**Kick-off: four-axis palletizing robot arm with clamp gripper**

Packing plants and regional warehouses still stack cartons by hand at the end of the line. They want a robot that they run and repair with their own fitters. We plan 300 a year.

What it must do:
- Lift 25 kg of cartons in one pick: one carton, or two side by side, 550 to 850 mm long overall and up to 320 mm high.
- Stack 14 cartons a minute when they are picked in pairs, two shifts a day.
- Stand on the cell's 500 mm plinth and set cartons down with their centres up to 1.7 m from the waist axis. This holds for every layer, with undersides from 150 mm (the pallet's deck) to 1,200 mm above the floor.
- Serve conveyors and pallets spread over 300° around it. Cartons stay level and can be laid lengthwise or crosswise.
- Drop neither arm nor cartons after a stop, a power cut or a loss of air.

What it must fit:
- 400 V three-phase from a separate cabinet, and air at 6 bar. The connections are closed to IP54, because carton dust gets everywhere.
- A tool face to ISO 9409-1-80-6-M8, since some plants will hang on grippers of their own.
- At most 800 kg with its gripper, which is what the sites' trucks can set on a plinth.

A plant fitter must be able to change any motor within two hours without taking the arm apart.

The factory cost should stay under €25,000 without the cabinet.

We have machining, sheet-metal, welding, painting and assembly shops. Foundries, forges, plastics moulders, gear cutters, profile stockists and the usual drive and pneumatics suppliers are within reach.

# The design

**The top layer sets the arm lengths**

The hardest place is the far carton on the top layer. Its underside must pass at about 1,250 mm, which is 750 above the robot's foot. Clamp and wrist put the wrist pivot 829 above that underside, so 979 above a shoulder that stands 600 high.

I take a lower arm of 850 and an upper arm of 930. With the upper arm 20° above level, it gives 930 × sin 20° = 318 of the height. The lower arm gives the rest at a lean of 39°. The reach is then 260 (shoulder offset) + 535 + 874 + 230 (wrist offset) = 1,899 mm. Arms 100 shorter each would reach only 1,552 and miss the 1.7 m. At the pallet's deck the reach is about 2,100.

**Keeping cartons level without a motor**

A fifth drive at the wrist could hold the flange level. An 80 kg clamp and load, 230 ahead of the pivot, asks 80 × 9.81 × 0.23 = 180 N m at rest. That is more than the flange's own drive gives continuously, and the extra mass would sit at the far end of the arm.

Two parallelograms in series do the job instead. A horn on the turntable, a rear rod, a crank at the elbow, an upper rod and a horn on the wrist repeat the same two vectors. Levelling then needs no power and survives a power cut. Each rod end turns on two 32006 taper roller bearings with a ground spacer between the cones, so a fitter can draw the pin tight without setting preload.

**The shoulder needs a spring**

At full stretch the clamp and cartons alone put 80 × 9.81 × 1.73 = 1,360 N m on the shoulder; the rods carry the moment of the 230 offset. The links raise this to an estimated 3,150. A 4 kW motor of 16 N m through a 162:1 cycloidal reducer gives 16 × 162 × 0.85 = 2,200 N m continuously, which is not enough.

The choice is a larger motor and reducer or a gas spring. The spring pushes with 11 kN at 125 mm, which is 1,370 N m, and leaves the drive about 1,800. It is cheaper than a larger drive and draws no power. If the spring has lost its gas, the motor's brake carries the arm alone. A brake of 20 N m would hold 20 × 162 = 3,240 N m, a margin of only 3%. The motor therefore has one of 30 N m: 30 × 162 = 4,860 N m is half as much again as the load. This makes the motor an estimated 15 longer. The waist has the same motor.

**Elbow, waist and flange drives**

The elbow motor and its reducer could sit at the shoulder and work through another rod. That would take 41 kg off the elbow, worth 41 × 9.81 × 0.80 = 320 N m at the shoulder. It would also add a lever, a rod and more pivots to buy and grease. The spring leaves room for the direct drive, so I gear the elbow directly: 15.3 × 125 × 0.85 = 1,600 N m, against an estimated 1,270 as the root mean square over a loaded cycle.

The waist reducer is hollow, so the cables can rise through the axis. Its motor stands beside it and drives through 22 and 86 teeth, then 35:1, giving 137:1 and about 1,800 N m. Its main bearings are rated for 8,820 N m of tilt against an estimated 7,600. The flange gets 1 kW through 57:1, or 155 N m.

All four axes reach their speeds below 3,000 rpm: 130, 110, 140 and 300°/s.

**Iron behind, aluminium in front**

The big links could be welded. Every unit would then pay for cutting, welding and stress relief, while at 300 a year the patterns for sand castings are spread thin. The cost aim decides for castings. They get 1.5° of draft, 3 mm of stock on machined faces, and openings through which the cores are held.

The 800 kg limit leaves room for ductile iron in base, turntable, lower arm, crank and rear rod. The lower arm is a box of 206 × 149 with 8 mm walls. Each kilogram at the flange costs 17 N m at the shoulder, so upper arm, upper rod and wrist are A356, heat treated to T6.

The smaller pieces follow the same aim:
- Pins, sleeves, spacers and caps are turned.
- Covers and clamp plates are laser-cut.
- The two waist gears are hobbed and case-hardened.
- The clamp's frame is sawn from 40 × 80 profile, whose slots take most fittings without drilling.
- Only the cable outlet, with its hollow shape, is injection moulded.

**One cylinder for two jaws**

Two cylinders would close unevenly and push the carton off centre. One 50 mm cylinder draws the near jaw in, and a centre lever with two equal links brings the far jaw along. Each jaw travels 250, so the pads stand 970 to 470 apart.

The cylinder pulls 1,649 mm² × 0.6 MPa = 990 N, or 495 N on each pad. With rough rubber at an assumed friction of 0.8 that holds 790 N, against a load of 245 N.

Friction alone is no answer to lost air. After a lift of 30 mm a hook comb on each jaw swings under the carton. Its cylinder has a mechanical end lock of 550 N on a 25 mm crank, which is 13.7 N m. Half the load asks 123 N × 48 mm = 5.9 N m, and an estimated 10 on the elbow's ramp. What the shoulder's ramp or a stop by the brakes adds must still be worked out. Check valves also shut the grip's air in.

**Cables and hoses**

All conductors enter through one connector at the rear, with the air beside it. Gaskets and a sealed bulkhead close this box off from the pedestal, which drains under the foot.

In the pedestal the harness lies in a slack turn, so the waist's 165° is spread over 1.6 m, about 100° a metre. It then climbs the arm in a sleeve. A loose loop beside the wrist takes the flange's turns.

**Stops**

The controller and the brakes end each arm axis' travel. Behind them stand polyurethane buffers on waist, shoulder and elbow. They take an overrun at teaching speed or a stalled drive. A full-speed crash crushes them and overloads the reducers, which must then be inspected. This stays open, since stops for full speed would need far more room. The buyer must say whether an inspection after such a crash will do; if not, longer shock absorbers must replace the buffers.

**Assembly and service**

The build runs upward:
1. The waist reducer goes into the turntable, and the turntable onto the base, bolted from below.
2. Lower arm, upper arm and wrist follow, each with its reducer.
3. Crank, rods and gas spring come next, then the harness.
4. The clamp frame is built on a bench and bolted to the flange; jaws and lever follow.

Each motor carries its own pinion or input gear and comes out once its two plugs and four flange screws are undone. Taking out the shoulder or elbow motor also takes out that axis' brake, so the arm must be slung first. Pairs of reamed holes reset the zero of each axis.

**Check against the brief**

- Payload 25 kg: met on calculated torque; grip on real cartons to be tested.
- Pick length 550 to 850: met, 470 to 970. Height 320: met, 392 of room under the lever's screws.
- Reach 1.7 m on every layer: met, 1.90 m at the top layer with 50 of clearance.
- 300° around the robot: met, 330°. Level cartons, laid either way: met, by the rods and a flange that turns 360° each way.
- 14 cartons a minute in pairs: 8.6 s are allowed for a cycle. With 90° between conveyor and pallet the moves add up to about 6.5 s, if each axis reaches speed in a third of a second: to be tested. With 300° between them they take almost 10 s: missed. To the buyer, before release: where the full rate counts, can the conveyor stand within 170° of its pallet? The 80° more add 0.6 s each way, so 7.7 s, with a tenth in hand for slower ramps.
- Two shifts: the elbow stays within its continuous rating, at an estimated 1,270 of 1,600 N m. The shoulder's 1,800 of 2,200 leaves out its ramps. Its mean load, those of waist and flange, and the life of reducers and bearings are to be calculated before release. Heating to be tested.
- Nothing drops: the brakes hold the arm on calculated torque, at the shoulder even if the spring is empty, and at the elbow with 20 × 125 = 2,500 N m against an estimated 1,090. A single carton rests on the hooks once they are in, though nothing locks the jaws against sliding apart when the air has gone; during the first 30 mm of lift and the last of the descent only trapped air holds it. To be tested. A pair has no hook under its middle joint, so it can fall once that air has leaked away: missed for pairs. Before release each jaw must get a spring-set clamp on one of its rails, which air holds open and which withstands at least the pad's 495 N. Whether the two keep a pair's joint shut must be tried with the air off. Their seats on the jaws, and air lines that follow the jaws' travel, have still to be worked out; the model doesn't have these clamps yet.
- 400 V and 6 bar: met, with 400 V motors, a 500 V connector and cylinder forces reckoned at 6 bar. IP54: to be tested.
- ISO tool face: met, with a register of 100, a pilot of 50, and six M8 and an 8 mm pin hole on a circle of 80.
- 800 kg: 710 estimated, to be weighed. The castings could come out 80 heavier and still pass.
- Motor change in two hours: access is there, time to be tested.
- €25,000: not costed; parts and hours have yet to be priced. Sand castings, the gas spring, passive levelling and the single jaw cylinder serve it.

Two more weak spots remain. At deck level the arm cannot set a carton closer than about 1.20 m, so the pallet must stand clear of the plinth. Each jaw also takes 105 mm beside the carton with its hook swung out, and up to 210 more as it opens from a pick of 550, so the stacking pattern must leave both ends of the pick open. Whether the sites' pallets and patterns allow both is a further question to the buyer.

design.py (build123d, millimetres) builds the pieces and their assembly, and ends with product, the parts list, where each made piece names the folder of its shop programs. Part 1 of 6:

FILE: design.py
"""Four-axis carton palletizer with a two-plate clamp.

The arm works in the x-z plane. Its links are built lying flat: X along the link, Z toward the balancer's side (-y).
"""

import functools
import math
from collections import defaultdict
from typing import NamedTuple

from build123d import *


# ---- Axes and links
SHOULDER_X, SHOULDER_Z = 260, 600
LOWER_ARM, LOWER_ANGLE = 850, 93.4
UPPER_ARM, UPPER_ANGLE = 930, 10
CRANK_REAR, CRANK_REAR_ANGLE = 390, 156
CRANK_FRONT, CRANK_FRONT_ANGLE = 350, 35
WRIST_REACH, WRIST_DROP = 230, 152
ANCHOR = (-268, 454)  # the balancer's rear pin
BALANCER_PIN = (14, -136)  # its front pin, on the lower arm
BALANCER_SIDE = 165  # its middle plane

# ---- Foundry
DRAFT = 1.5
STOCK = 3  # on machined faces
EDGE_BREAK = 0.4  # on cut edges that a hand meets

# ---- Base
FOOT_HALF, FOOT_THICK = 290, 35
NECK_R, NECK_TOP, CONE_R, CONE_TOP = 208, 220, 280, 168
BASE_WALL = 10
DECK_UNDER, DECK_TOP, DECK_PAD_R = 129, 150, 136
DECK_RIM, DECK_FILLET = 13, 16  # the deck carries the arm's tilt: it thins from its pad to this at the cone, and blends into it
BOX_BACK, BOX_HALF, BOX_TOP = -440, 160, 197
POST_AT, POINTER_AT, POINTER_REACH, LUG_TOP = (-356, -56), (-372, 42), 32, 230
OPENING, GASKET_WIDE, GASKET_SEAT = (-126, 126, 34, 166), 10, 2.7  # behind the rear cover
BULKHEAD, INSERT_AT, INSERT_D = -300, (-75, 66), 84  # the wall that shuts the connector box off from the pedestal, and the cables' way through it
POST_SPIGOT = (36, 55)
WAIST_MASTER_ANGLE = 120  # of the two reamed holes that set the waist's zero

# ---- Turntable
TABLE_R, TABLE_UNDER, TABLE_PARTING, TRAY_FLOOR, RIM_TOP = 272, 255, 264, 268, 345
TRAY_R = TABLE_R - 16.5  # the rim is thin enough to be fed through the tray's floor
DOG_ANGLE, DOG_ROOT, DOG_TIP, DOG_REACH, DOG_TOP = 8.9, 44, 21, 368, 290  # opposite the post; it passes under the pointer
DOG_BUFFER = (345, 273)  # radius and height; its buffers meet the post at 167 each way
WAIST_SEAT = 222  # the waist reducer's case lies against this face
GEAR_ROOF, HUB_TOP, COLLAR_R, COLLAR_TOP = 290, 325, 42, 340
GEAR_MODULE, PINION_TEETH, CENTRE_TEETH, GEAR_WIDTH, GEAR_UNDER = 2.5, 22, 86, 22, 262
WAIST_MOTOR_ANGLE, WAIST_MOTOR_SEAT = 105, 345
WAIST_CASE_ANGLE = WAIST_MOTOR_ANGLE - 90  # the reducer's case is turned so that its screws straddle the pinion's pocket
PINION_BEARING, PINION_POCKET = (40, 68, 15), (72, 257)  # 6008; the cored pocket's diameter and floor
MARK_ANGLE, MARK_TIP, MARK_Z = math.degrees(math.atan2(POINTER_AT[1], POINTER_AT[0] + POINTER_REACH)), 335, 288  # the zero mark faces the pointer, and passes inside the post
UPRIGHT_R, UPRIGHT_NEAR, UPRIGHT_SPLIT, UPRIGHT_FAR = 168, 58, 44, -25
TIE_FAR, LUG_NEAR = 32, 53  # of the tie between the upright and the anchor block
STOP_NEAR = 112  # the rear stop's lug, on the tie
DRUM_R, DRUM_FAR, MOTOR_BOSS_R, UPRIGHT_WALL = 150, -70, 100, 12
SHOULDER_SEAT, SHOULDER_MOTOR_SEAT = -6, -92
BLOCK_BACK, BLOCK_FRONT, BLOCK_FAR, BLOCK_NEAR, BLOCK_TOP = -215, -85, 72, 240, 562
BLOCK_FOOT, BLOCK_CROWN = 24, 30  # its far wall, which stands beyond the bracket's seat and under the horn
SOLE_FAR, SOLE_NEAR, SOLE_THICK = 44, 146, 22  # of the horn

# ---- Lower arm
ARM_HALF, ARM_PARTING, ARM_NEAR, ARM_FAR, ARM_BEVEL = 103, 125, 272, 123, 22
ARM_KNEE, ARM_SLOPE = 622, 56  # where the near face turns in to the head
ARM_WALL = 8
DISC_R, DISC_FAR, DISC_NEAR, EAR_INSIDE = 175, 65, 115, 215
HEAD_R, HEAD_FAR, HEAD_NEAR, STUB_SEAT, STUB_R = 143, 55, 140, 116, 119
BUFFER_D, BUFFER_HIGH, BUFFER_AT, BUFFER_SEAT = 40, 39, (188, 92), 112
LEAN_STOP, LEAN_LUG, LEAN_BUFFER_SIDE = 73, (202, 246, -24, 26), 33  # the forward stop: the arm's lean, and X and Y of the lug on its far face
CORE_PLUG_AT, CORE_PLUG_D = (398, 8), 50

# ---- Upper arm
HOUSING_R, BEAM_HALF, TIP_R, TIP_HALF = 160, 45, 50, 38
BEAM_BACK, BEAM_BELLY_R = (288, -1384, 1500), 1900  # centre and radius of the crown; radius of the hollow under it
BEAM_WALL, BEAM_BEAD = 9, 16  # the wall is thicker round its windows
HOUSING_LAND, LAND_R = 49, 148
ELBOW_MOTOR_SEAT = -42
RISE_STOP, RISE_BUFFER = 23, (240, 17, 66)  # a buffer on the beam meets the crank at this rise, 12 short of the upper rod's dead centre
RISE_LUG = 32  # thickness of the lug that it stands on
FOLD_STOP, FOLD_BUFFER_SIDE = 27, 70  # a buffer on the lower arm meets that lug from below at this angle between the arms
FOLD_RIB = (135, 264, 26)  # its rib on the lower arm's far face: from and to along the folded beam, and thickness

# ---- Crank and rods
CRANK_FAR, CRANK_NEAR, CRANK_BOSS_NEAR = 175, 212, 230
HUB_R, HUB_FAR, HUB_NEAR = 67, 146, 217
BOSS_R, PIN_SEAT, PIVOT_GAP, BOSS_LONG, RETAINER_D = 38, 55, 5, 65, 64
ROD_FAR, ROD_NEAR = 130, 162
HORN_NEAR = 125

# ---- Wrist
FORK_INSIDE, FORK_OUTSIDE, WRIST_SIDE = 42, 68, 95
WRIST_WALL = 48  # the inner face of its horn
WRIST_UNDER, WRIST_POT_R, WRIST_SEAT, WRIST_MOTOR_SEAT = -50, 70, -85, -10

# ---- Clamp, from the middle of the tool flange
ADAPTER_THICK, PROFILE_W, PROFILE_H = 15, 40, 80
LONG_BEAM, LONG_BEAM_X, TOP_BEAM_Y = 1070, 255, 98
RAIL_HEIGHT, CARRIER_THICK = 30, 10
PLATE_W, PLATE_H, PLATE_THICK, JAW_OPEN, JAW_STROKE = 620, 440, 10, 490, 250
PAD_H, PAD_THICK = 278, 5
GUSSET_X, GUSSET_H, GUSSET_W = (-285, -225, 225, 285), 130, 62
CYLINDER_X, CYLINDER_Z = 100, -200
POST_X, BRIDGE_TOP, BRIDGE_THICK = 165, -236, 12
LEVER_R, LEVER_OPEN, LEVER_THICK, LINK_X, LINK_Y = 190, 40, 12, 170, 462
HOOK_OUT, HOOK_Z, HOOK_CRANK, HOOK_BLOCK_X = 20, 45, 25, 138  # from the plate's outer face and lower edge

# ---- Screws: ISO 4762 heads, coarse pitches, medium clearance holes
HEAD = {3: 5.5, 4: 7, 5: 8.5, 6: 10, 8: 13, 10: 16, 12: 18}
PITCH = {3: 0.5, 4: 0.7, 5: 0.8, 6: 1, 8: 1.25, 10: 1.5, 12: 1.75, 16: 2}
CORE = {3: 2.5, 4: 3.3, 5: 4.2, 6: 5, 8: 6.8, 10: 8.5, 12: 10.2, 16: 14}
CLEAR = {3: 3.4, 4: 4.5, 5: 5.5, 6: 6.6, 8: 9, 10: 11, 12: 13.5, 16: 17.5, 20: 22}
COUNTERBORE = {4: 8, 5: 10, 6: 11, 8: 15, 10: 18, 12: 20}
UP, DOWN, FRONT, BACK, LEFT, RIGHT = (0, 0, 1), (0, 0, -1), (1, 0, 0), (-1, 0, 0), (0, 1, 0), (0, -1, 0)


class Reducer(NamedTuple):
    """A cycloidal reducer, measured from the face that its case is bolted to; the output points to +z."""
    flange_d: float
    flange: float
    spigot_d: float
    spigot: float
    nose: float
    carrier_d: float
    height: float
    bore: float
    case_circle: float
    case_screws: int
    screw: int
    ratio: float
    face_seal: float
    dowel: tuple  # radius and angle, in the carrier's face


class Motor(NamedTuple):
    """A servo motor, measured from its flange; the shaft points to +z."""
    side: float
    body: float
    cap: float
    pilot_d: float
    pilot: float
    circle: float
    screw: int
    shaft_d: float
    shaft: float
    key: int
    cord: float  # of the O-ring round its pilot
    brake: float = 30  # its length


class Bearing(NamedTuple):
    """A taper roller bearing, with the seal that goes with it."""
    bore: float
    od: float
    width: float
    cup: float
    seal: tuple


WAIST_GEAR = Reducer(345, 35, 284, 28, 25, 240, 72, 90, 316, 12, 12, 35, 228, (98, 15))  # size 200 C
SHOULDER_GEAR = Reducer(295, 34, 253, 50, 30, 222, 81, 40, 276, 16, 12, 162, 214, (70, 0))  # size 380 N
ELBOW_GEAR = Reducer(238, 26, 202, 53, 14, 178, 51, 52, 222, 16, 10, 125, 170, (52, 0))  # size 160 N
WRIST_GEAR = Reducer(140, 36, 104, 20, 2, 88, 42, 30, 123, 8, 6, 57, 42, (36, 180))  # size 20 E
SHOULDER_BOLTS, ELBOW_BOLTS = (188, 6, 13), (146, 5, 16.5)  # of the carriers: circle, M12 screws to a group, and their step
BIG_MOTOR = Motor(130, 270, 50, 110, 6, 145, 8, 24, 55, 8, 2, 45)
ELBOW_MOTOR = Motor(176, 155, 45, 114.3, 4, 200, 12, 35, 55, 10, 2)
WRIST_MOTOR = Motor(80, 125, 30, 70, 3, 90, 5, 16, 35, 5, 1.5)
ROD_BEARING = Bearing(30, 55, 17, 13, (38, 52, 7))  # 32006
MAIN_BEARING = Bearing(40, 68, 19, 14.5, (50, 65, 8))  # 32008
MAIN_NUT = (35, 50, 12)  # thread, outside, thickness
DOWEL_D, DOWEL_LONG = 8, 24
BEARING_SPACER, CONE_FRONT, CAP_THICK = 6, 0.3, 5
GROOVES, PILOT_LEAD = {1.5: (1.2, 2), 2: (1.6, 2.7)}, 0.3  # depth and width for an O-ring's cord


def polar(r, angle, centre=(0, 0)):
    return (centre[0] + r * math.cos(math.radians(angle)), centre[1] + r * math.sin(math.radians(angle)))


SHOULDER = (SHOULDER_X, SHOULDER_Z)
ELBOW = polar(LOWER_ARM, LOWER_ANGLE, SHOULDER)
WRIST = polar(UPPER_ARM, UPPER_ANGLE, ELBOW)
REAR_LEVER, FRONT_LEVER = polar(CRANK_REAR, CRANK_REAR_ANGLE), polar(CRANK_FRONT, CRANK_FRONT_ANGLE)
HORN_PIVOT = polar(CRANK_REAR, CRANK_REAR_ANGLE, SHOULDER)
GEAR_CENTRES = GEAR_MODULE * (PINION_TEETH + CENTRE_TEETH) / 2
WAIST_MOTOR_AT = polar(GEAR_CENTRES, WAIST_MOTOR_ANGLE)
HORN_FAR = HORN_NEAR - PIN_SEAT
HORN_EYE = (HORN_PIVOT[0] - BLOCK_BACK, HORN_PIVOT[1] - BLOCK_TOP)


# ---------------------------------------------------------------- sketches and features
def outline(*corners):
    """A polygon; a corner (x, y, r) is rounded."""
    points, turns = [Vector(c[0], c[1]) for c in corners], []
    for k, (p, c) in enumerate(zip(points, corners)):
        a, b = (points[k - 1] - p).normalized(), (points[(k + 1) % len(points)] - p).normalized()
        r, half = c[2] if len(c) > 2 else 0, math.acos(a.dot(b)) / 2
        turns.append((p + a * (r / math.tan(half)), p + (a + b).normalized() * (r / math.sin(half) - r), p + b * (r / math.tan(half))))
    return joined(turns)


def belt(*wheels):
    """The outline that runs anticlockwise round the circles (x, y, r). A bare radius joins its two neighbours by an arc; a negative radius is a hollow."""
    wheels = list(wheels)
    for k, r in enumerate(wheels):
        if not isinstance(r, tuple):
            (x0, y0, r0), (x1, y1, r1) = wheels[k - 1], wheels[(k + 1) % len(wheels)]
            span, a, b = math.hypot(x1 - x0, y1 - y0), abs(r - r0), abs(r - r1)
            lean = math.copysign(math.acos((a * a + span * span - b * b) / (2 * a * span)), r)
            wheels[k] = (*polar(a, math.degrees(math.atan2(y1 - y0, x1 - x0) + lean), (x0, y0)), r)
    sides = []
    for (x0, y0, r0), (x1, y1, r1) in zip(wheels, wheels[1:] + wheels[:1]):
        sides.append(math.atan2(y1 - y0, x1 - x0) - math.acos(round((r0 - r1) / math.hypot(x1 - x0, y1 - y0), 10)))
    turns = []
    for k, (x, y, r) in enumerate(wheels):
        sweep = (sides[k] - sides[k - 1]) % math.tau - (math.tau if r < 0 else 0)
        turns.append([Vector(x + r * math.cos(a), y + r * math.sin(a)) for a in (sides[k - 1], sides[k - 1] + sweep / 2, sides[k])])
    return joined(turns)


def joined(turns):
    """The face inside arcs (start, middle, end) and the straight lines between them."""
    path = [p for turn in turns for p in turn]
    if sum(a.cross(b).Z for a, b in zip(path, path[1:] + path[:1])) < 0:
        turns = [turn[::-1] for turn in turns[::-1]]
    edges = []
    for (a, m, b), following in zip(turns, turns[1:] + turns[:1]):
        if (a - b).length > 1e-5:
            edges.append(Edge.make_three_point_arc(a, m, b))
        if (b - following[0]).length > 1e-5:
            edges.append(Edge.make_line(b, following[0]))
    face = Face(Wire(edges))
    return face if face.normal_at().Z > 0 else -face


def oblong(a, b, r):
    return belt((*a, r), (*b, r))


def disc(r, at=(0, 0)):
    return Pos(*at) * Face(Wire.make_circle(r))


def square(x0, x1, y0, y1, r=0):
    return outline((x0, y0, r), (x1, y0, r), (x1, y1, r), (x0, y1, r))


def prism(face, start, end, on=Plane.XY, draft=0, edge=0, bevel=0):
    """A face drawn from start to end along the plane's normal, with draft; the far edge is rounded or bevelled."""
    with BuildPart() as part:
        flat = Pos(0, 0, start) * face
        extrude(flat if end > start else -flat, amount=abs(end - start), taper=draft)
        rim = part.faces().sort_by(Axis.Z)[-1 if end > start else 0].edges()
        if bevel:
            chamfer(rim, bevel)
            levels = (end, end - math.copysign(bevel, end - start))
            rim = [e for e in part.edges() if any(abs(e.position_at(0).Z - z) + abs(e.position_at(0.5).Z - z) < 1 for z in levels)]
        if edge:
            fillet(rim, edge)
    return on.location * part.part.solid()


def slab(face, low, parting, high, edge=0, on=Plane.XY):
    """A cast plate, drafted both ways from its parting."""
    return prism(face, parting, low, on, DRAFT, edge).fuse(prism(face, parting, high, on, DRAFT, edge))


def turned(*corners, on=Plane.XY):
    """The profile (r, z) turned about the plane's normal."""
    return on.location * Solid.revolve(Plane.XZ * outline(*corners), 360, Axis.Z)


def rod(d, start, end, at=(0, 0), on=Plane.XY):
    return on.location * Pos(*at, min(start, end)) * Solid.make_cylinder(d / 2, abs(end - start))


def blended(base, boss, r, above=-math.inf):
    """The two as one casting, with a fillet along their seam, or along its part above a height."""
    whole = base.fuse(boss)
    return whole.fillet(r, [edge for edge in new_edges(base, boss, combined=whole) if edge.center().Z > above])


def seat(face, *steps, on=Plane.XY, at=(0, 0), lead=0.5):
    """What a stepped bore takes out: steps (d, z) from the face inward, the first with a lead-in."""
    way = math.copysign(1, steps[0][1] - face)
    corners, z = [(0, face - way), (steps[0][0] / 2 + lead, face - way), (steps[0][0] / 2 + lead, face)], face + way * lead
    for d, floor in steps:
        corners += [(d / 2, z), (d / 2, floor)]
        z = floor
    return on.location * Pos(*at) * turned(*corners, (0, z))


def motor_seat(m, face, floor, on=Plane.XY, at=(0, 0)):
    """The bore for a motor's pilot, with a step at its mouth: the O-ring lies there, under the motor's plain flange."""
    (deep, wide), way = GROOVES[m.cord], math.copysign(1, floor - face)
    return [rod(m.pilot_d + 2 * wide, face - way, face + way * deep, at, on), seat(face + way * deep, (m.pilot_d + 0.05, floor), on=on, at=at, lead=PILOT_LEAD)]


class Holes(NamedTuple):
    """Like holes in one face. d is the drill or the reamer, or the thread where tapped is its depth."""
    spots: list
    out: tuple
    d: float
    depth: float
    tapped: float = 0
    counterbore: tuple = ()
    countersink: float = 0
    reamed: bool = False
    fine: float = 0

    @property
    def core(self):
        """The drill."""
        if self.reamed:
            return round(self.d - (0.2 if self.d < 13 else 0.5), 1)
        return self.d - self.fine if self.fine else CORE[self.d] if self.tapped else self.d

    def places(self, lift=0):
        """Where the screws bear: on the face, or that far above it."""
        return [Plane(Vector(p) + Vector(self.out) * lift, z_dir=self.out).location for p in self.spots]


def tapped(spots, out, m, thread):
    return Holes(spots, out, m, thread + math.ceil(3 * PITCH[m]), thread)


def tapped_through(spots, out, m, wall):
    return Holes(spots, out, m, wall + math.ceil(4 * PITCH[m]), wall + math.ceil(2.2 * PITCH[m]))


def clearance(spots, out, m, wall, sunk=0):
    return Holes(spots, out, CLEAR[m], wall + 1, counterbore=(COUNTERBORE[m], sunk) if sunk else ())


def countersunk(spots, out, m, wall):
    return Holes(spots, out, CLEAR[m], wall + 1, countersink=round(2.24 * m + 0.1, 1))


def reamed(spots, out, d, depth):
    return Holes(spots, out, d, depth, reamed=True)


def dowelled(spots, out):
    """Half the seat of a dowel, which slips in and lies captive between the two pieces."""
    return reamed(spots, out, DOWEL_D, DOWEL_LONG / 2 + 1)


def mastering(spot, out, depth=12):
    """One of the two reamed holes that a gauge brings in line to set an axis' zero."""
    return reamed([spot], out, 8, depth)


def drill(*patterns):
    """Sinks the holes into the part that is being built."""
    tools = []
    for h in patterns:
        r = h.core / 2
        step = h.tapped or h.depth * h.reamed
        wall = [(h.d / 2, -step), (r, -step)] * bool(step) + [(r, -h.depth)] * (step < h.depth)
        if h.counterbore:
            mouth = [(h.counterbore[0] / 2, 0.5), (h.counterbore[0] / 2, -h.counterbore[1]), (h.d / 2, -h.counterbore[1])]
        elif h.countersink:
            mouth = [(h.countersink / 2, 0.5), (h.countersink / 2, 0), (h.d / 2, (h.d - h.countersink) / 2)]
        else:
            mouth = [(h.d / 2, 0.5)]
        tool = turned((0, 0.5), *mouth, *wall, (0, -h.depth - 0.6 * r))
        tools += [place * tool for place in h.places()]
    add(tools, mode=Mode.SUBTRACT)


def circle(d, count, z, start=0, centre=(0, 0)):
    return [(*polar(d / 2, start + 360 * k / count, centre), z) for k in range(count)]


def groups(d, count, step, z):
    """Three groups of holes on one circle, between the reducer's three crank shafts."""
    return [(*polar(d / 2, 120 * g + step * (k - (count - 1) / 2)), z) for g in range(3) for k in range(count)]


def sideways(spots):
    """Spots of the arm's plane, as places in the turntable."""
    return [(x, -side, z) for x, z, side in spots]


def shifted(spots, x):
    return [(p[0] + x, *p[1:]) for p in spots]


def level(spots, z):
    return [(*p[:2], z) for p in spots]


def case_spots(g, z, angle=0):
    return circle(g.case_circle, g.case_screws, z, angle + 180 / g.case_screws)


def case_dowel(g, z, angle=0):
    return [(*polar(g.case_circle / 2, angle), z)]


def carrier_dowel(g, z):
    return [(*polar(*g.dowel), z)]


def mirrored(spots):
    """Spots of a reducer that hangs upside down."""
    return [(x, -y, z) for x, y, z in spots]


# ---------------------------------------------------------------- base
WAIST_CARRIER_CIRCLE = 196
WAIST_DRAIN_ANGLE, WAIST_DRAIN_Z, WAIST_DRAIN_R = 75, 134, 240  # the old grease leaves under the reducer, through a rib
WEEP_ANGLES, WEEP_WIDE, WEEP_DEEP = (0, 90), 12, 4  # grooves under the foot that drain the pedestal
TUBE_D, TUBE_BORE = 70, 60
PANEL_SPOTS = [(y, z) for y in (-144, 0, 144) for z in (18, 182)] + [(-144, 100), (144, 100)]
ANCHOR_HOLES = Holes([(x, s * y, FOOT_THICK + 1) for x, y in ((222, 268), (290, 205), (-248, 215), (-195, 252)) for s in (1, -1)], UP, CLEAR[20], FOOT_THICK + 6, counterbore=(40, 3.5))
FLOOR_DOWELS = reamed([(255, 238, FOOT_THICK), (-250, -255, FOOT_THICK)], UP, 12, FOOT_THICK + 6)
MOAT_HOLES = Holes(circle(340, 4, DECK_TOP, 45), UP, 9, DECK_TOP - DECK_UNDER + 3)  # drains
DECK_HOLES = clearance(circle(WAIST_CARRIER_CIRCLE, 12, DECK_UNDER - 1), DOWN, 12, DECK_TOP - DECK_UNDER + STOCK + 1, 2)
PANEL_HOLES = tapped([(BOX_BACK, y, z) for y, z in PANEL_SPOTS], BACK, 6, 14)
POST_HOLE = tapped([(*POST_AT, LUG_TOP - POST_SPIGOT[1] - 1)], UP, 8, 17)
POINTER_HOLES = tapped([(POINTER_AT[0] + x, POINTER_AT[1], LUG_TOP) for x in (16, 34)], UP, 5, 12)
EARTH_HOLE = tapped([(BULKHEAD - BASE_WALL, 30, 130)], BACK, 6, 13)
DECK_DOWEL = dowelled(mirrored(carrier_dowel(WAIST_GEAR, DECK_TOP)), UP)
NECK_MASTER = mastering((*polar(NECK_R + 3, WAIST_MASTER_ANGLE), NECK_TOP - 10), (*polar(1, WAIST_MASTER_ANGLE), 0), BASE_WALL + 6)
WAIST_DRAIN = [Holes([(*polar(WAIST_DRAIN_R, WAIST_DRAIN_ANGLE), WAIST_DRAIN_Z)], (*polar(1, WAIST_DRAIN_ANGLE), 0), 16, WAIST_DRAIN_R - 98, 14, fine=1.5),
               Holes([(*polar(102, WAIST_DRAIN_ANGLE), DECK_TOP)], UP, 8, DECK_TOP - WAIST_DRAIN_Z)]


def round_opening(margin):
    y0, y1, z0, z1 = OPENING
    return square(y0 - margin, y1 + margin, z0 - margin, z1 + margin, 8 + margin)


def box_room():
    """The inside of the connector box, with its opening and the way through its bulkhead."""
    with BuildPart() as room:
        add(slab(square(BOX_BACK + 22, BULKHEAD, BASE_WALL - BOX_HALF, BOX_HALF - BASE_WALL, 12), BASE_WALL, BOX_TOP / 2, BOX_TOP - BASE_WALL, 8))
        add(prism(oblong(POST_AT, (BULKHEAD, POST_AT[1]), 30), BOX_TOP, POST_HOLE.spots[0][2] - POST_HOLE.depth - 5, draft=DRAFT, edge=6), mode=Mode.SUBTRACT)  # the stop post's socket
        add(prism(disc(16, EARTH_HOLE.spots[0][1:]), BULKHEAD + 2, EARTH_HOLE.spots[0][0], Plane.YZ, 5), mode=Mode.SUBTRACT)
        add([prism(round_opening(0), BOX_BACK - 10, BOX_BACK + 40, Plane.YZ), prism(round_opening(GASKET_WIDE), BOX_BACK - 10, BOX_BACK + GASKET_SEAT, Plane.YZ)])
        add(rod(INSERT_D, BULKHEAD - 5, BULKHEAD + 3 * BASE_WALL, INSERT_AT, Plane.YZ))
    return room.part


def pedestal_room():
    """The hollow under the deck, in which the harness lies slack."""
    with BuildPart() as room:
        add(prism(square(BULKHEAD + BASE_WALL - 2, -100, BASE_WALL - BOX_HALF - 2, BOX_HALF - BASE_WALL + 2, 12), -10, BOX_TOP - BASE_WALL, draft=DRAFT, edge=8))
        add(rod(2 * NECK_R + 6, DECK_UNDER, BOX_TOP + 10), mode=Mode.SUBTRACT)
        add(turned((0, -10), (CONE_R - 10, -10), (CONE_R - 11, FOOT_THICK - 2, 10), (223, DECK_TOP - DECK_RIM, DECK_FILLET), (DECK_PAD_R + 4, DECK_UNDER - 1, 100), (0, DECK_UNDER - 1)))
        add(Rot(0, 0, WAIST_DRAIN_ANGLE) * prism(square(86, CONE_R, -14, 14, 8), DECK_TOP, WAIST_DRAIN_Z - 15, draft=DRAFT, edge=6), mode=Mode.SUBTRACT)
        add(rod(TUBE_D - 2 * STOCK, DECK_UNDER - 5, DECK_TOP + 20))
    return room.part


@functools.cache
def base_skin():
    toe = [(150, FOOT_HALF, 20), (168, 320, 20), (288, 320, 40), (335, 265, 40), (335, 168, 20), (FOOT_HALF, 140, 20)]
    foot = prism(outline((-FOOT_HALF, FOOT_HALF, 25), *toe, *[(x, -y, r) for x, y, r in toe[::-1]], (-FOOT_HALF, -FOOT_HALF, 25)), -STOCK, FOOT_THICK, draft=DRAFT, edge=5)
    cone = turned((0, FOOT_THICK - 5), (CONE_R + 2, FOOT_THICK - 5), (218, CONE_TOP, 60), (NECK_R, NECK_TOP + STOCK), (0, NECK_TOP + STOCK))
    box = prism(square(BOX_BACK - 30, -110, -BOX_HALF - 3, BOX_HALF + 3, 10), -STOCK, BOX_TOP, draft=DRAFT, edge=7)
    box = blended(box, prism(square(POST_AT[0] - 32, POST_AT[0] + 32, POST_AT[1] - 32, POST_AT[1] + 32, 6), BOX_TOP - 2, LUG_TOP + STOCK, draft=4), 6)
    x, y = POINTER_AT
    box = blended(box, prism(outline((x - 55, BOX_TOP - 2), (x + 50, BOX_TOP - 2), (x + 46, LUG_TOP + STOCK), (x - 38, LUG_TOP + STOCK, 20)), -y - 20, -y + 20, Plane.XZ), 6)
    with BuildPart() as skin:
        add(blended(foot, blended(cone, box, 20, FOOT_THICK), 6, 0))
        add(prism(outline((-345, -140), (-325, -171, 6), (-205, -171, 6), (-150, -140)), 135, BOX_TOP - 1, edge=4))  # pad for the warning label
        add(Rot(0, 0, WAIST_DRAIN_ANGLE) * prism(square(200, WAIST_DRAIN_R + 1, -18, 18, 5), WAIST_DRAIN_Z - 38, WAIST_DRAIN_Z + 17, draft=DRAFT, edge=3))
        add(turned((0, NECK_TOP + 10), (NECK_R - 10, NECK_TOP + 10), (NECK_R - 12, DECK_TOP, 8), (DECK_PAD_R + 1, DECK_TOP, 8), (DECK_PAD_R, DECK_TOP + 8), (116, DECK_TOP + 8), (115, DECK_TOP + STOCK), (0, DECK_TOP + STOCK)), mode=Mode.SUBTRACT)
        add(prism(square(BOX_BACK - 40, BOX_BACK, -200, 200), -10, 300), mode=Mode.SUBTRACT)
    return skin.part


def base_casting():
    return base_skin().cut(box_room(), pedestal_room())


def make_base():
    with BuildPart() as base:
        add(base_casting())
        add([prism(square(-500, 400, -400, 400), -10, 0), rod(2 * NECK_R + 10, NECK_TOP, NECK_TOP + 10), prism(square(BOX_BACK, -300, -120, 120), LUG_TOP, LUG_TOP + 10)], mode=Mode.SUBTRACT)
        add(seat(DECK_TOP + 8, (WAIST_GEAR.carrier_d + 0.05, DECK_TOP), (TUBE_D, DECK_UNDER - 5)), mode=Mode.SUBTRACT)
        add(seat(LUG_TOP, (POST_SPIGOT[0], POST_HOLE.spots[0][2]), at=POST_AT), mode=Mode.SUBTRACT)
        add([Rot(0, 0, a) * prism(square(CONE_R - 20, FOOT_HALF + 10, -WEEP_WIDE / 2, WEEP_WIDE / 2), -1, WEEP_DEEP) for a in WEEP_ANGLES], mode=Mode.SUBTRACT)
        drill(ANCHOR_HOLES, FLOOR_DOWELS, MOAT_HOLES, DECK_HOLES, DECK_DOWEL, PANEL_HOLES, POST_HOLE, POINTER_HOLES, EARTH_HOLE, NECK_MASTER, *WAIST_DRAIN)
    return base.part


# ---------------------------------------------------------------- turntable
BRACKET_SPOTS = [(side, ANCHOR[1] + z) for side in (91, 221) for z in (-82, 82)]
BRACKET_PAD = square(7 - BLOCK_NEAR, -BLOCK_FAR - 7, ANCHOR[1] - 100, ANCHOR[1] + 100, 6)
CHEEK_SPOTS = [(-138, 503), (-102, 505)]
SLEEVE_BEARING, TUBE_SEAL = (80, 100, 10), (70, 90, 10)  # 6816
SEAL_FLOOR, LINER_D, LINER_BORE = HUB_TOP - 8, 58, 50
PILOT_FLOOR = WAIST_MOTOR_SEAT - BIG_MOTOR.pilot - 1
SHOULDER_FLOOR, LIFTING_TOP, GATE_PAD = SHOULDER_SEAT - SHOULDER_GEAR.spigot - 2, SHOULDER_Z + 196, TABLE_R + 4
HORN_SPOTS, HORN_DOWEL_SPOTS = [(x, side) for x in (22, 108) for side in (57, 135)], [(65, 57), (65, 135)]  # from the block's back
MASTER_AT = (182, 24)  # on the upright lower arm
UPRIGHT_SIDE = Plane.XZ.shift_origin((SHOULDER_X, 0, SHOULDER_Z))
LEAN_SIDE = UPRIGHT_SIDE.rotated((0, LEAN_STOP - 90, 0))  # the lower arm's own plane, at its forward stop


def about_shoulder(spots):
    return sideways([(SHOULDER_X + x, SHOULDER_Z + y, side) for x, y, side in spots])


def on_block(spots):
    return [(BLOCK_BACK + x, -side, BLOCK_TOP) for x, side in spots]


SKIRT_HOLES = tapped(case_spots(WAIST_GEAR, WAIST_SEAT, WAIST_CASE_ANGLE), DOWN, 12, 23)
SKIRT_DOWEL = dowelled(case_dowel(WAIST_GEAR, WAIST_SEAT, WAIST_CASE_ANGLE), DOWN)
SKIRT_MASTER = mastering((*polar(NECK_R, WAIST_MASTER_ANGLE), WAIST_SEAT + 10), NECK_MASTER.out, 14)
WAIST_MOTOR_HOLES = tapped(circle(BIG_MOTOR.circle, 4, WAIST_MOTOR_SEAT, 45, WAIST_MOTOR_AT), UP, 8, 18)
DRAIN_HOLES = Holes([(*polar(228, a), TRAY_FLOOR) for a in (35, 65, 150, 175, 280, 320)], UP, 9, 20)
UPRIGHT_HOLES = clearance(about_shoulder(case_spots(SHOULDER_GEAR, DRUM_FAR)), LEFT, 12, SHOULDER_SEAT - DRUM_FAR + STOCK, 2)
UPRIGHT_DOWEL = dowelled(about_shoulder(case_dowel(SHOULDER_GEAR, SHOULDER_SEAT)), RIGHT)
UPRIGHT_MASTER = mastering(about_shoulder([(-MASTER_AT[1], MASTER_AT[0], LUG_NEAR)])[0], RIGHT, 44)
SHOULDER_MOTOR_HOLES = tapped(about_shoulder(circle(BIG_MOTOR.circle, 4, SHOULDER_MOTOR_SEAT, 45)), LEFT, 8, 18)
LIFTING_HOLE = tapped([(SHOULDER_X + 8, -32, LIFTING_TOP)], UP, 16, 28)  # for an eye bolt
BRACKET_HOLES = tapped([(BLOCK_BACK, -side, z) for side, z in BRACKET_SPOTS], BACK, 12, 22)
CHEEK_HOLES = tapped(sideways([(*p, BLOCK_NEAR) for p in CHEEK_SPOTS]), RIGHT, 6, 12)
HORN_HOLES, HORN_DOWELS = tapped(on_block(HORN_SPOTS), UP, 10, 21), dowelled(on_block(HORN_DOWEL_SPOTS), UP)
LINER_HOLES = [tapped_through([(*polar(COLLAR_R, a), COLLAR_TOP - 7)], (*polar(1, a), 0), 6, COLLAR_R - LINER_D / 2) for a in (180, 270)]
LEAD_CLIP_HOLE = tapped([(80, 12, 440)], BACK, 8, 11)
DOG_HOLES = [tapped([tuple((Rot(0, 0, DOG_ANGLE) * Pos(DOG_BUFFER[0], s * DOG_TIP, DOG_BUFFER[1])).position)], (*polar(s, DOG_ANGLE + 90), 0), 8, DOG_TIP + 1) for s in (1, -1)]
LEAN_BUFFER_HOLE = tapped([tuple(LEAN_SIDE.from_local_coords((sum(LEAN_LUG[:2]) / 2, LEAN_LUG[2] - BUFFER_HIGH, LEAN_BUFFER_SIDE)))], tuple(LEAN_SIDE.y_dir), 8, 22)
# Each reducer is filled on its motor's side and drained on its output's side, so that new grease drives the old through it.
WAIST_FILL = tapped_through([(*polar(100, 170), GEAR_ROOF + 13)], UP, 6, 13)
SHOULDER_FILL = tapped_through(about_shoulder([(0, 115, DRUM_FAR)]), LEFT, 6, SHOULDER_FLOOR - DRUM_FAR)


def shoulder_room():
    """The cored hole that the shoulder reducer's seats are cut from."""
    spigot, flange = SHOULDER_GEAR.spigot_d / 2 - STOCK, SHOULDER_GEAR.flange_d / 2 + 1 - STOCK
    return turned((0, SHOULDER_MOTOR_SEAT - 25), (52, SHOULDER_MOTOR_SEAT - 25), (52, SHOULDER_FLOOR - 6), (88, SHOULDER_FLOOR - 6, 4), (88, SHOULDER_FLOOR + STOCK), (spigot, SHOULDER_FLOOR + STOCK), (spigot, SHOULDER_SEAT + STOCK),
                  (flange, SHOULDER_SEAT + STOCK), (flange, UPRIGHT_NEAR + 20), (0, UPRIGHT_NEAR + 20), on=UPRIGHT_SIDE)


def waist_room():
    """The cored room of the waist gears."""
    with BuildPart() as room:
        add(turned((0, WAIST_SEAT - 10), (139, WAIST_SEAT - 10), (139, 249), (127, 249), (126, GEAR_ROOF, 8), (42, GEAR_ROOF), (42, SEAL_FLOOR - STOCK), (38, SEAL_FLOOR - STOCK), (37, HUB_TOP - 2), (0, HUB_TOP - 2)))
        (pocket, floor), cored = PINION_POCKET, PINION_BEARING[1] / 2 - STOCK
        add(Pos(*WAIST_MOTOR_AT) * turned((0, floor), (pocket / 2, floor, 3), (pocket / 2, GEAR_ROOF + 1), (cored, GEAR_ROOF + 1), (cored, WAIST_MOTOR_SEAT + 10), (0, WAIST_MOTOR_SEAT + 10)))
    return room.part


def foot_room():
    """The upright's foot is a closed box, cored through a window in its far wall."""
    with BuildPart() as room:
        add(slab(outline((92, 306, 10), (156, 306, 10), (166, 281, 10), (238, 281, 10), (328, 338, 12), (344, 452, 10), (260, 436, 160), (176, 452, 60), (110, 500, 8)), DRUM_FAR + UPRIGHT_WALL, 0, UPRIGHT_NEAR - UPRIGHT_WALL, 8, Plane.XZ))
        add(prism(oblong((194, 316), (205, 370), 30), DRUM_FAR + 20, DRUM_FAR - 25, Plane.XZ, DRAFT))
    return room.part


def block_room():
    """The hollow in which the balancer's rod swings, open to the front, with a window for its eye."""
    near, roof = 20 - BLOCK_NEAR, BLOCK_TOP - 30
    with BuildPart() as room:
        add(prism(outline((-BLOCK_FOOT - 16, TRAY_FLOOR, 8), (-BLOCK_CROWN - 24, roof, 12), (-140, roof, 8), (-148, roof + 20, 8), (near, roof + 20, 12), (near, TRAY_FLOOR, 8)), BLOCK_FRONT + 20, BLOCK_BACK + 30, Plane.YZ, DRAFT, 6))
        add(turned((0, 250), (330, 250), (330, RIM_TOP + 14), (232, RIM_TOP + 14, 8), (230, TRAY_FLOOR + 5), (158, TRAY_FLOOR + 5), (156, GEAR_ROOF + 16, 14), (0, GEAR_ROOF + 16)), mode=Mode.SUBTRACT)
        add(prism(square(-BALANCER_SIDE - 34, -BALANCER_SIDE + 34, ANCHOR[1] - 34, ANCHOR[1] + 58, 16), BLOCK_BACK + 40, BLOCK_BACK - 25, Plane.YZ, DRAFT))
    return room.part


@functools.cache
def turntable_dish():
    with BuildPart() as dish:
        add(turned((0, WAIST_SEAT - STOCK), (174, WAIST_SEAT - STOCK), (176, TABLE_UNDER, 6), (NECK_R - 12, TABLE_UNDER, 6), (NECK_R - 10, WAIST_SEAT + 1), (NECK_R - 1, WAIST_SEAT + 1), (NECK_R, TABLE_UNDER, 5), (TABLE_R - 0.5, TABLE_UNDER, 6), (TABLE_R, TABLE_PARTING), (TABLE_R - 0.5, 283, 5), (TABLE_R - 7, 286, 5), (TABLE_R - 9, RIM_TOP, 3),
                   (TRAY_R + 1.5, RIM_TOP, 2), (TRAY_R, TRAY_FLOOR, 5), (152, TRAY_FLOOR, 6), (150, GEAR_ROOF + 13, 12), (61, GEAR_ROOF + 13, 5), (60, HUB_TOP - 3), (57, HUB_TOP), (COLLAR_R + 0.3, HUB_TOP, 2), (COLLAR_R - 0.3, COLLAR_TOP), (0, COLLAR_TOP)))
        x, y = WAIST_MOTOR_AT
        add(prism(square(x - 71, x + 71, y - 71, y + 71, 16), TRAY_FLOOR - 2, WAIST_MOTOR_SEAT + STOCK, draft=DRAFT))
        mark = [slab(belt((TABLE_R - 4, 0, 12), (MARK_TIP - 22, 0, 6)), MARK_Z - 7, MARK_Z, MARK_Z + 10, 3), slab(belt((MARK_TIP - 24, 0, 5), (MARK_TIP - 3, 0, 3)), MARK_Z - 5, MARK_Z, MARK_Z + 5, 2)]
        add([Rot(0, 0, MARK_ANGLE) * part for part in mark])
        dog = [(TRAY_R + 1.5, DOG_ROOT, 4), (DOG_BUFFER[0] - 28, DOG_TIP, 20), (DOG_REACH, DOG_TIP, 4)]
        add(Rot(0, 0, DOG_ANGLE) * slab(outline(*dog, *[(x, -y, r) for x, y, r in dog[::-1]]), TABLE_UNDER + 1, TABLE_PARTING, DOG_TOP, 3))
        add(slab(square(-28, 28, TABLE_R - 14, GATE_PAD + STOCK, 3), TABLE_PARTING - 24, TABLE_PARTING, TABLE_PARTING + 10))  # the iron runs in here
    return dish.part


def turntable_upright():
    """The shoulder's housing on its foot, the tie to the anchor block, and the lugs of the shoulder's two stops."""
    on, foot, (start, end, seat_y, _) = Plane.XZ, TRAY_FLOOR + 4, LEAN_LUG
    with BuildPart() as upright:
        add(slab(belt((*SHOULDER, UPRIGHT_R), -900, (75, foot, 8), (250, foot, 8), (342, 326, 16), -400), UPRIGHT_FAR, UPRIGHT_SPLIT, UPRIGHT_NEAR, 4, on))
        add(prism(belt((*SHOULDER, DRUM_R + 1), (82, foot, 8), (238, foot, 8), (330, 334, 16), -400), UPRIGHT_FAR + 5, DRUM_FAR, on, DRAFT, bevel=2))
        add(prism(square(TRAY_R - 20, TRAY_R + 2, 0, -DRUM_FAR - 10), TRAY_FLOOR - 2, foot + 4))  # fills the wedge between the foot and the rim
        add(prism(disc(MOTOR_BOSS_R, SHOULDER), DRUM_FAR + 2, SHOULDER_MOTOR_SEAT - STOCK, on, 5))
        add(slab(square(SHOULDER_X - 40, SHOULDER_X + 30, SHOULDER_Z + UPRIGHT_R - 14, LIFTING_TOP + 0.3, 7), 12, UPRIGHT_SPLIT, LUG_NEAR, 3, on))
        add(slab(outline((140, 712, 4), (74, 642, 80), (4, 638, 8), (-8, 596, 50), (-70, 556, 40), (-100, 556, 6), (-100, 440, 6), (-60, 470, 40), (60, 470, 40), (100, 430, 6), (110, 640, 6)), TIE_FAR, UPRIGHT_SPLIT, LUG_NEAR, 3, on))
        add(prism(outline((2, 666, 7), (43, 621, 7), (40, 560, 30), (52, 520, 7), (14, 520, 7), (-6, 580, 60), (-16, 650, 7)), UPRIGHT_SPLIT, STOP_NEAR, on, DRAFT, 4))
        seat_y -= BUFFER_HIGH
        add(slab(outline((start - 56, seat_y, 5), (end + 2, seat_y, 5), (end + 2, seat_y - 30, 12), (60, -146, 5)), 12, UPRIGHT_SPLIT, LUG_NEAR, 3, LEAN_SIDE))
        x, y, z = LEAD_CLIP_HOLE.spots[0]
        add(prism(square(x, x + 22, z - 14, z + 14, 4), UPRIGHT_SPLIT, -y - 14, on, edge=3))
    return upright.part


def turntable_block():
    """The balancer's anchor block, which also carries the horn."""
    with BuildPart() as block:
        add(prism(outline((-BLOCK_NEAR, TRAY_FLOOR - 2), (-BLOCK_FOOT, TRAY_FLOOR - 2), (-BLOCK_CROWN, BLOCK_TOP + STOCK, 5), (-BLOCK_NEAR, BLOCK_TOP + STOCK, 5)), BLOCK_BACK + 2, BLOCK_FRONT, Plane.YZ, edge=4))
        add(turned((TABLE_R - 14, 250), (350, 250), (350, RIM_TOP - 5), (TABLE_R - 14, RIM_TOP - 5)), mode=Mode.SUBTRACT)
        add(prism(BRACKET_PAD, BLOCK_BACK - STOCK, BLOCK_BACK + 10, Plane.YZ))
    return block.part


@functools.cache
def turntable_skin():
    with BuildPart() as skin:
        add([turntable_dish(), turntable_upright(), turntable_block()])
    return skin.part


def pin_seat(face, back, at):
    """What is cut from a boss that a rod's pin is drawn into."""
    way = math.copysign(STOCK + 1, face - back)
    return [rod(2 * BOSS_R + 4, face, face + way, at), rod(2 * BOSS_R + 4, back, back - way, at), seat(face, (ROD_BEARING.bore, back - way), at=at)]


def make_turntable():
    on, (x, y) = UPRIGHT_SIDE, WAIST_MOTOR_AT
    with BuildPart() as table:
        add(turntable_skin())
        add([waist_room(), shoulder_room(), foot_room(), block_room()], mode=Mode.SUBTRACT)
        add([rod(360, WAIST_SEAT - 10, WAIST_SEAT), prism(square(x - 72, x + 72, y - 72, y + 72), WAIST_MOTOR_SEAT, WAIST_MOTOR_SEAT + 5), rod(2 * MOTOR_BOSS_R + 4, SHOULDER_MOTOR_SEAT, SHOULDER_MOTOR_SEAT - 5, on=on),
             prism(BRACKET_PAD, BLOCK_BACK - 5, BLOCK_BACK, Plane.YZ), prism(square(BLOCK_BACK - 5, BLOCK_FRONT + 2, -BLOCK_NEAR - 5, 5 - BLOCK_CROWN), BLOCK_TOP, BLOCK_TOP + 5), prism(square(-30, 30, GATE_PAD, GATE_PAD + 5), 230, 280)], mode=Mode.SUBTRACT)
        add([seat(WAIST_SEAT, (WAIST_GEAR.spigot_d + 0.05, WAIST_SEAT + WAIST_GEAR.spigot + 2)), seat(COLLAR_TOP, (LINER_D + 0.2, HUB_TOP - 4))], mode=Mode.SUBTRACT)
        add([seat(GEAR_ROOF, (SLEEVE_BEARING[1] - 0.03, GEAR_ROOF + 12), (TUBE_SEAL[1], SEAL_FLOOR)), *motor_seat(BIG_MOTOR, WAIST_MOTOR_SEAT, PILOT_FLOOR, at=WAIST_MOTOR_AT),
             seat(PILOT_FLOOR, (PINION_BEARING[1], GEAR_ROOF), at=WAIST_MOTOR_AT)], mode=Mode.SUBTRACT)
        add([seat(UPRIGHT_NEAR, (SHOULDER_GEAR.flange_d + 2, SHOULDER_SEAT), (SHOULDER_GEAR.spigot_d + 0.05, SHOULDER_FLOOR), on=on), *motor_seat(BIG_MOTOR, SHOULDER_MOTOR_SEAT, SHOULDER_FLOOR - 2, on)], mode=Mode.SUBTRACT)
        drill(SKIRT_HOLES, SKIRT_DOWEL, SKIRT_MASTER, WAIST_MOTOR_HOLES, DRAIN_HOLES, UPRIGHT_HOLES, UPRIGHT_DOWEL, UPRIGHT_MASTER, SHOULDER_MOTOR_HOLES, LIFTING_HOLE, BRACKET_HOLES, CHEEK_HOLES, HORN_HOLES, HORN_DOWELS,
              LEAD_CLIP_HOLE, LEAN_BUFFER_HOLE, WAIST_FILL, SHOULDER_FILL, *LINER_HOLES)
        for hole in DOG_HOLES:
            drill(hole)
    return table.part


# ---------------------------------------------------------------- horn of the rear rod, built from the block's upper rear edge: X forward, Y up
HORN_PARTING, SOLE_ENDS = HORN_FAR + 24, (-22, BLOCK_FRONT - BLOCK_BACK + 12)
SOLE_LEDGES = ((HORN_FAR - 1, SOLE_FAR - 1), (HORN_NEAR, SOLE_NEAR + 1))  # milled flat for the screws' heads
SOLE_HOLES = clearance([(x, SOLE_THICK, side) for x, side in HORN_SPOTS], LEFT, 10, SOLE_THICK + STOCK)
SOLE_DOWELS = dowelled([(x, 0, side) for x, side in HORN_DOWEL_SPOTS], RIGHT)


@functools.cache
def horn_skin():
    sole = slab(square(*SOLE_ENDS, -STOCK - 1.5, SOLE_THICK + STOCK, 9), SOLE_FAR, HORN_PARTING, SOLE_NEAR, 2)
    with BuildPart() as skin:
        add(blended(sole, slab(belt((*HORN_EYE, BOSS_R - 3), (-3, 16, 10), (113, 16, 10)), HORN_FAR + 2, HORN_PARTING, HORN_NEAR - 3, 7), 2))
        add([prism(outline((62, 34, 7), (108, 34, 7), (127, 152, 5), (108, 140, 20)), HORN_NEAR, HORN_NEAR - 24, draft=5, edge=2), prism(outline((12, 34, 6), (48, 34, 6), (98, 156, 4), (80, 150, 8)), HORN_NEAR, HORN_NEAR - 12, draft=6, edge=2)], mode=Mode.SUBTRACT)
        add(prism(outline((18, 38, 10), (104, 38, 10), (122, 150, 10), (88, 150, 10)), HORN_FAR, HORN_FAR + 16, draft=6, edge=4), mode=Mode.SUBTRACT)
        add(slab(disc(BOSS_R + 0.5, HORN_EYE), HORN_FAR - STOCK, HORN_PARTING, HORN_NEAR + STOCK))
    return skin.part


def pin_room(at, low, high):
    return rod(ROD_BEARING.bore - 2 * STOCK, low - 10, high + 10, at)


def make_horn():
    with BuildPart() as horn:
        add(horn_skin())
        add([pin_room(HORN_EYE, HORN_FAR, HORN_NEAR), prism(square(-40, 160, -10, 0), 0, 200), *[prism(square(-40, 160, SOLE_THICK, SOLE_THICK + 20), *ledge) for ledge in SOLE_LEDGES]], mode=Mode.SUBTRACT)
        add(pin_seat(HORN_NEAR, HORN_FAR, HORN_EYE), mode=Mode.SUBTRACT)
        drill(SOLE_HOLES, SOLE_DOWELS)
    return horn.part

# ---------------------------------------------------------------- anchor bracket, built about the balancer's rear pin
BRACKET_FACE, BRACKET_FOOT, BRACKET_CHEEK, BALANCER_PIN_D, REAR_EYE = BLOCK_BACK - ANCHOR[0], 20, 30, 25, 40
TAB_SPOTS = [(32, -19), (32, 19)]
BRACKET_FOOT_HOLES = clearance([(BRACKET_FACE - BRACKET_FOOT - 2, z - ANCHOR[1], side) for side, z in BRACKET_SPOTS], BACK, 12, BRACKET_FOOT + 8, 6)
BRACKET_PIN_HOLE = reamed([(0, 0, BLOCK_NEAR)], UP, BALANCER_PIN_D, 132)
TAB_HOLES = tapped([(*p, BLOCK_NEAR) for p in TAB_SPOTS], UP, 8, 16)


def bracket_room():
    return slab(belt((0, 0, 30), (BRACKET_FACE + 10, -26, 9), (BRACKET_FACE + 10, 44, 9)), BALANCER_SIDE - REAR_EYE / 2 - 2, BALANCER_SIDE, BALANCER_SIDE + REAR_EYE / 2 + 2, 3)


def bracket_skin():
    back, foot = BRACKET_FACE + STOCK + 2, BRACKET_FACE - BRACKET_FOOT
    with BuildPart() as skin:
        add(slab(outline((back, -104, 4), (back, 104, 4), (foot, 104, 12), (foot, 67, 6), (-80, 0, 41), (foot, -67, 6), (foot, -104, 12)), BLOCK_FAR, BALANCER_SIDE, BLOCK_NEAR, 3))
        add(prism(outline((foot - 3, 70), (-90, 70), (-90, -70), (foot - 3, -70), (foot - 3, -58, 4), (-70, 0, 35), (foot - 3, 58, 4)), BLOCK_FAR + BRACKET_CHEEK, BLOCK_NEAR - BRACKET_CHEEK), mode=Mode.SUBTRACT)
    return skin.part


def make_anchor_bracket():
    with BuildPart() as bracket:
        add(bracket_skin())
        add([bracket_room(), prism(square(BRACKET_FACE, BRACKET_FACE + 20, -120, 120), 0, 300)], mode=Mode.SUBTRACT)
        drill(BRACKET_FOOT_HOLES, BRACKET_PIN_HOLE, TAB_HOLES)
    return bracket.part


# ---------------------------------------------------------------- lower arm
SHOULDER_CARRIER_FACE = SHOULDER_SEAT + SHOULDER_GEAR.height
ELBOW_CARRIER_FACE = BEAM_HALF + ELBOW_GEAR.height
STUB_BOLTS, STUB_DOWEL_AT = (206, 6, 14), polar(52, 120)
DIMPLE_AT, ELBOW_DRAIN_AT, ELBOW_MASTER_R = (59, 70), (-70, 0), 135
CLIP_HOLES = (45, 75)  # a cable bracket's screws, from its clip
ARM_CLIPS = ((198, -10, 0), (585, 0, 180))  # X, Y and the way that each bracket's foot points
KEEPER_SPOTS = [polar(27, a, BALANCER_PIN) for a in (-45, 135)]


def bracket_spots(x, y, angle, z):
    return [(*polar(s, angle, (x, y)), z) for s in CLIP_HOLES]


DISC_HOLES = tapped(groups(*SHOULDER_BOLTS, SHOULDER_CARRIER_FACE), DOWN, 12, 26)
HEAD_HOLES = clearance(shifted(groups(*ELBOW_BOLTS, STUB_SEAT), LOWER_ARM), UP, 12, STUB_SEAT - ELBOW_CARRIER_FACE)
CARRIER_DOWELS = dowelled(carrier_dowel(SHOULDER_GEAR, SHOULDER_CARRIER_FACE) + shifted(carrier_dowel(ELBOW_GEAR, ELBOW_CARRIER_FACE), LOWER_ARM), DOWN)
HEAD_DOWEL = dowelled(shifted([(*STUB_DOWEL_AT, STUB_SEAT)], LOWER_ARM), UP)
ARM_MASTERS = [mastering((*MASTER_AT, DISC_FAR), DOWN), mastering((LOWER_ARM - ELBOW_MASTER_R, 0, HEAD_FAR), DOWN)]
SHOULDER_DRAIN = Holes([(*DIMPLE_AT, DISC_NEAR - 2)], UP, 6, DISC_NEAR - SHOULDER_CARRIER_FACE, 10)
ELBOW_DRAIN = tapped_through(shifted([(*ELBOW_DRAIN_AT, STUB_SEAT)], LOWER_ARM), UP, 6, STUB_SEAT - ELBOW_CARRIER_FACE)
STUB_HOLES = tapped_through(shifted(groups(*STUB_BOLTS, STUB_SEAT), LOWER_ARM), UP, 10, STUB_SEAT - ELBOW_CARRIER_FACE + 5)
EAR_PIN_HOLE = reamed([(*BALANCER_PIN, ARM_NEAR)], UP, BALANCER_PIN_D, 184)
KEEPER_HOLES = tapped([(*p, ARM_NEAR) for p in KEEPER_SPOTS], UP, 6, 12)
ARM_CLIP_HOLES = tapped_through([p for clip in ARM_CLIPS for p in bracket_spots(*clip, ARM_NEAR)], UP, 8, ARM_WALL)
BUFFER_HOLE = tapped([(BUFFER_AT[0], BUFFER_SEAT, BUFFER_AT[1])], LEFT, 8, 22)
FOLDED, FOLD_SEAT = Plane((LOWER_ARM, 0, 0), (*polar(1, 180 + FOLD_STOP), 0), UP), RISE_BUFFER[1] - RISE_LUG - BUFFER_HIGH  # the upper arm's axes when it lies on the buffer
FOLD_FACE = Plane(FOLDED.location * Pos(RISE_BUFFER[0], FOLD_SEAT, FOLD_BUFFER_SIDE) * Rot(-90 - DRAFT, 0, 0))  # the buffer stands square on the rib's drafted side
FOLD_BUFFER_HOLE = tapped_through([tuple(FOLD_FACE.origin)], tuple(FOLD_FACE.z_dir), 8, FOLD_RIB[2])
SLOPE_WAY = polar(1, -ARM_SLOPE)
KNEE_HOLES = tapped([(ARM_KNEE + s * SLOPE_WAY[0], y, ARM_NEAR + s * SLOPE_WAY[1]) for s, y in ((80, -10), (30, 30))], (-SLOPE_WAY[1], 0, SLOPE_WAY[0]), 8, 12)
DISC_RIBS = (-28, 0, 28)  # they carry the waist's torque from the shank into the hub
ARM_WINDOWS = ((284, 340, -10), (500, 560, 0))  # from, to, Y; core holes


def fork_room():
    """The gap between the shoulder disc and the ear, in which the balancer swings."""
    return prism(outline((-230, DISC_NEAR), (110, DISC_NEAR, 160), (222, 178, 12), (160, EAR_INSIDE, 90), (-230, EAR_INSIDE)), -230, 230, Plane.XZ).fuse(prism(disc(11, DIMPLE_AT), DISC_NEAR + 1, DISC_NEAR - 2, draft=30))


def ear_room():
    return prism(outline((116, -118, 10), (204, -78, 10), (204, 70, 10), (116, 58, 10)), 180, ARM_NEAR - 16, draft=DRAFT, edge=6)


def lower_arm_room():
    with BuildPart() as room:
        add(prism(outline((222, ARM_NEAR - ARM_WALL, 8), (222, 108, 12), (330, ARM_FAR + ARM_WALL, 100), (610, ARM_FAR + ARM_WALL, 100), (676, 98, 8), (676, 128, 8), (590, ARM_NEAR - ARM_WALL, 20)), -100, 100, Plane.XZ))
        inside = ARM_HALF - ARM_WALL
        add(prism(outline((-inside, 80), (inside, 80), (inside - 4, 244, 8), (inside - 26, 266), (26 - inside, 266), (4 - inside, 244, 8)), 200, 720, Plane.YZ), mode=Mode.INTERSECT)
        add([prism(oblong((a, y), (b, y), 28), 50, ARM_FAR + 2 * ARM_WALL) for a, b, y in ARM_WINDOWS] + [rod(CORE_PLUG_D, ARM_NEAR - 2 * ARM_WALL, ARM_NEAR + 10, CORE_PLUG_AT)])
    return room.part


def fold_rib():
    """It runs out of the solid knee, and carries the buffer that ends the elbow's folding."""
    start, end, thick = FOLD_RIB
    flare = (ARM_PARTING - FOLD_BUFFER_SIDE) * math.tan(math.radians(DRAFT))
    return prism(square(start, end, FOLD_SEAT - thick - flare, FOLD_SEAT + flare, 6), ARM_PARTING, HEAD_FAR + 2, FOLDED, DRAFT, 2)


@functools.cache
def lower_arm_skin():
    """The arm without its fork's gap."""
    w, neck, hub, head = ARM_HALF, LOWER_ARM - 185, SHOULDER_GEAR.carrier_d / 2, ELBOW_GEAR.carrier_d / 2
    ear = belt((790, w - 40, 40), (190, w - 235, 235), (2, -112, 66), (36, -118, 76), (290, -w - 200, -200), (790, 40 - w, 40))
    plan = belt((0, 0, DISC_R), (215, -w - 110, -110), (neck - 10, -w - 100, -100), (LOWER_ARM, 0, HEAD_R), (neck - 10, w + 100, -100), (215, w + 110, -110))
    with BuildPart() as near:
        add(prism(ear, ARM_PARTING, ARM_NEAR, draft=DRAFT, bevel=ARM_BEVEL, edge=12))
        slope = Plane((ARM_KNEE, 0, ARM_NEAR), (0, 1, 0), (SLOPE_WAY[0], 0, SLOPE_WAY[1]))
        add(prism(outline((-140, -66), (-66, 0, 30), (66, 0, 30), (140, -66), (140, 220), (-140, 220)), -110, 260, slope), mode=Mode.SUBTRACT)
        add(prism(square(-100, 150, -230, 230), DISC_NEAR, 160), mode=Mode.SUBTRACT)
    with BuildPart() as skin:
        add(prism(plan, ARM_PARTING, 190, draft=DRAFT))
        add(prism(square(240, 1100, -200, 200), 0, 200), mode=Mode.SUBTRACT)
        add([prism(plan, ARM_PARTING, HEAD_NEAR, draft=DRAFT, edge=7), prism(plan, ARM_PARTING, HEAD_FAR, draft=DRAFT, edge=4)])
        add(prism(outline((-200, 0), (-200, DISC_FAR), (200, DISC_FAR, 100), (310, ARM_FAR, 200), (610, ARM_FAR, 200), (704, HEAD_FAR), (704, 0)), -200, 200, Plane.XZ), mode=Mode.SUBTRACT)
        add(near.part)
        add(slab(square(BUFFER_AT[0] - 27, BUFFER_AT[0] + 27, 80, BUFFER_SEAT + 0.5, 5), DISC_FAR + 2, ARM_PARTING, ARM_PARTING + 6))
        ribs = [prism(rib, DISC_NEAR, DISC_FAR - 2, draft=3) for rib in (disc(49, BALANCER_PIN), *[Rot(0, 0, a) * square(hub - 12, DISC_R + 5, -13, 13) for a in DISC_RIBS])]
        add(turned((hub + 9, DISC_FAR - 1), (DISC_R - 13, DISC_FAR - 1), (DISC_R - 15, DISC_NEAR - 12, 8), (hub + 11, DISC_NEAR - 12, 8)).cut(*ribs), mode=Mode.SUBTRACT)
        start, end, low, high = LEAN_LUG
        add(prism(square(start - 1, end + 1, low - 1.4, high + 1, 6), LEAN_BUFFER_SIDE + 66, LEAN_BUFFER_SIDE - BUFFER_D / 2, draft=DRAFT, edge=2))
        add(turned((0, DISC_FAR - 1), (hub - STOCK, DISC_FAR - 1), (hub - STOCK - 1, SHOULDER_CARRIER_FACE - STOCK), (0, SHOULDER_CARRIER_FACE - STOCK)), mode=Mode.SUBTRACT)
        add(Pos(LOWER_ARM, 0) * turned((0, HEAD_FAR - 1), (128, HEAD_FAR - 1), (126, ELBOW_CARRIER_FACE - 5, 5), (head - STOCK, ELBOW_CARRIER_FACE - 5), (head - STOCK - 1, ELBOW_CARRIER_FACE - STOCK), (0, ELBOW_CARRIER_FACE - STOCK)), mode=Mode.SUBTRACT)
        add(Pos(LOWER_ARM, 0) * turned((0, HEAD_NEAR + 1), (STUB_R - STOCK, HEAD_NEAR + 1), (STUB_R - STOCK - 1, STUB_SEAT + STOCK), (0, STUB_SEAT + STOCK)), mode=Mode.SUBTRACT)
        add(prism(outline((102, 26, 8), (98, -62, 10), (2, -56, 10)), ARM_NEAR + 1, EAR_INSIDE - 12, draft=4), mode=Mode.SUBTRACT)
        add(prism(outline((138, 42, 8), (134, -72, 8), (104, -72, 8), (108, 32, 8)), ARM_NEAR + 1, ARM_NEAR - 7, draft=20), mode=Mode.SUBTRACT)
    return blended(skin.part, fold_rib(), 5)
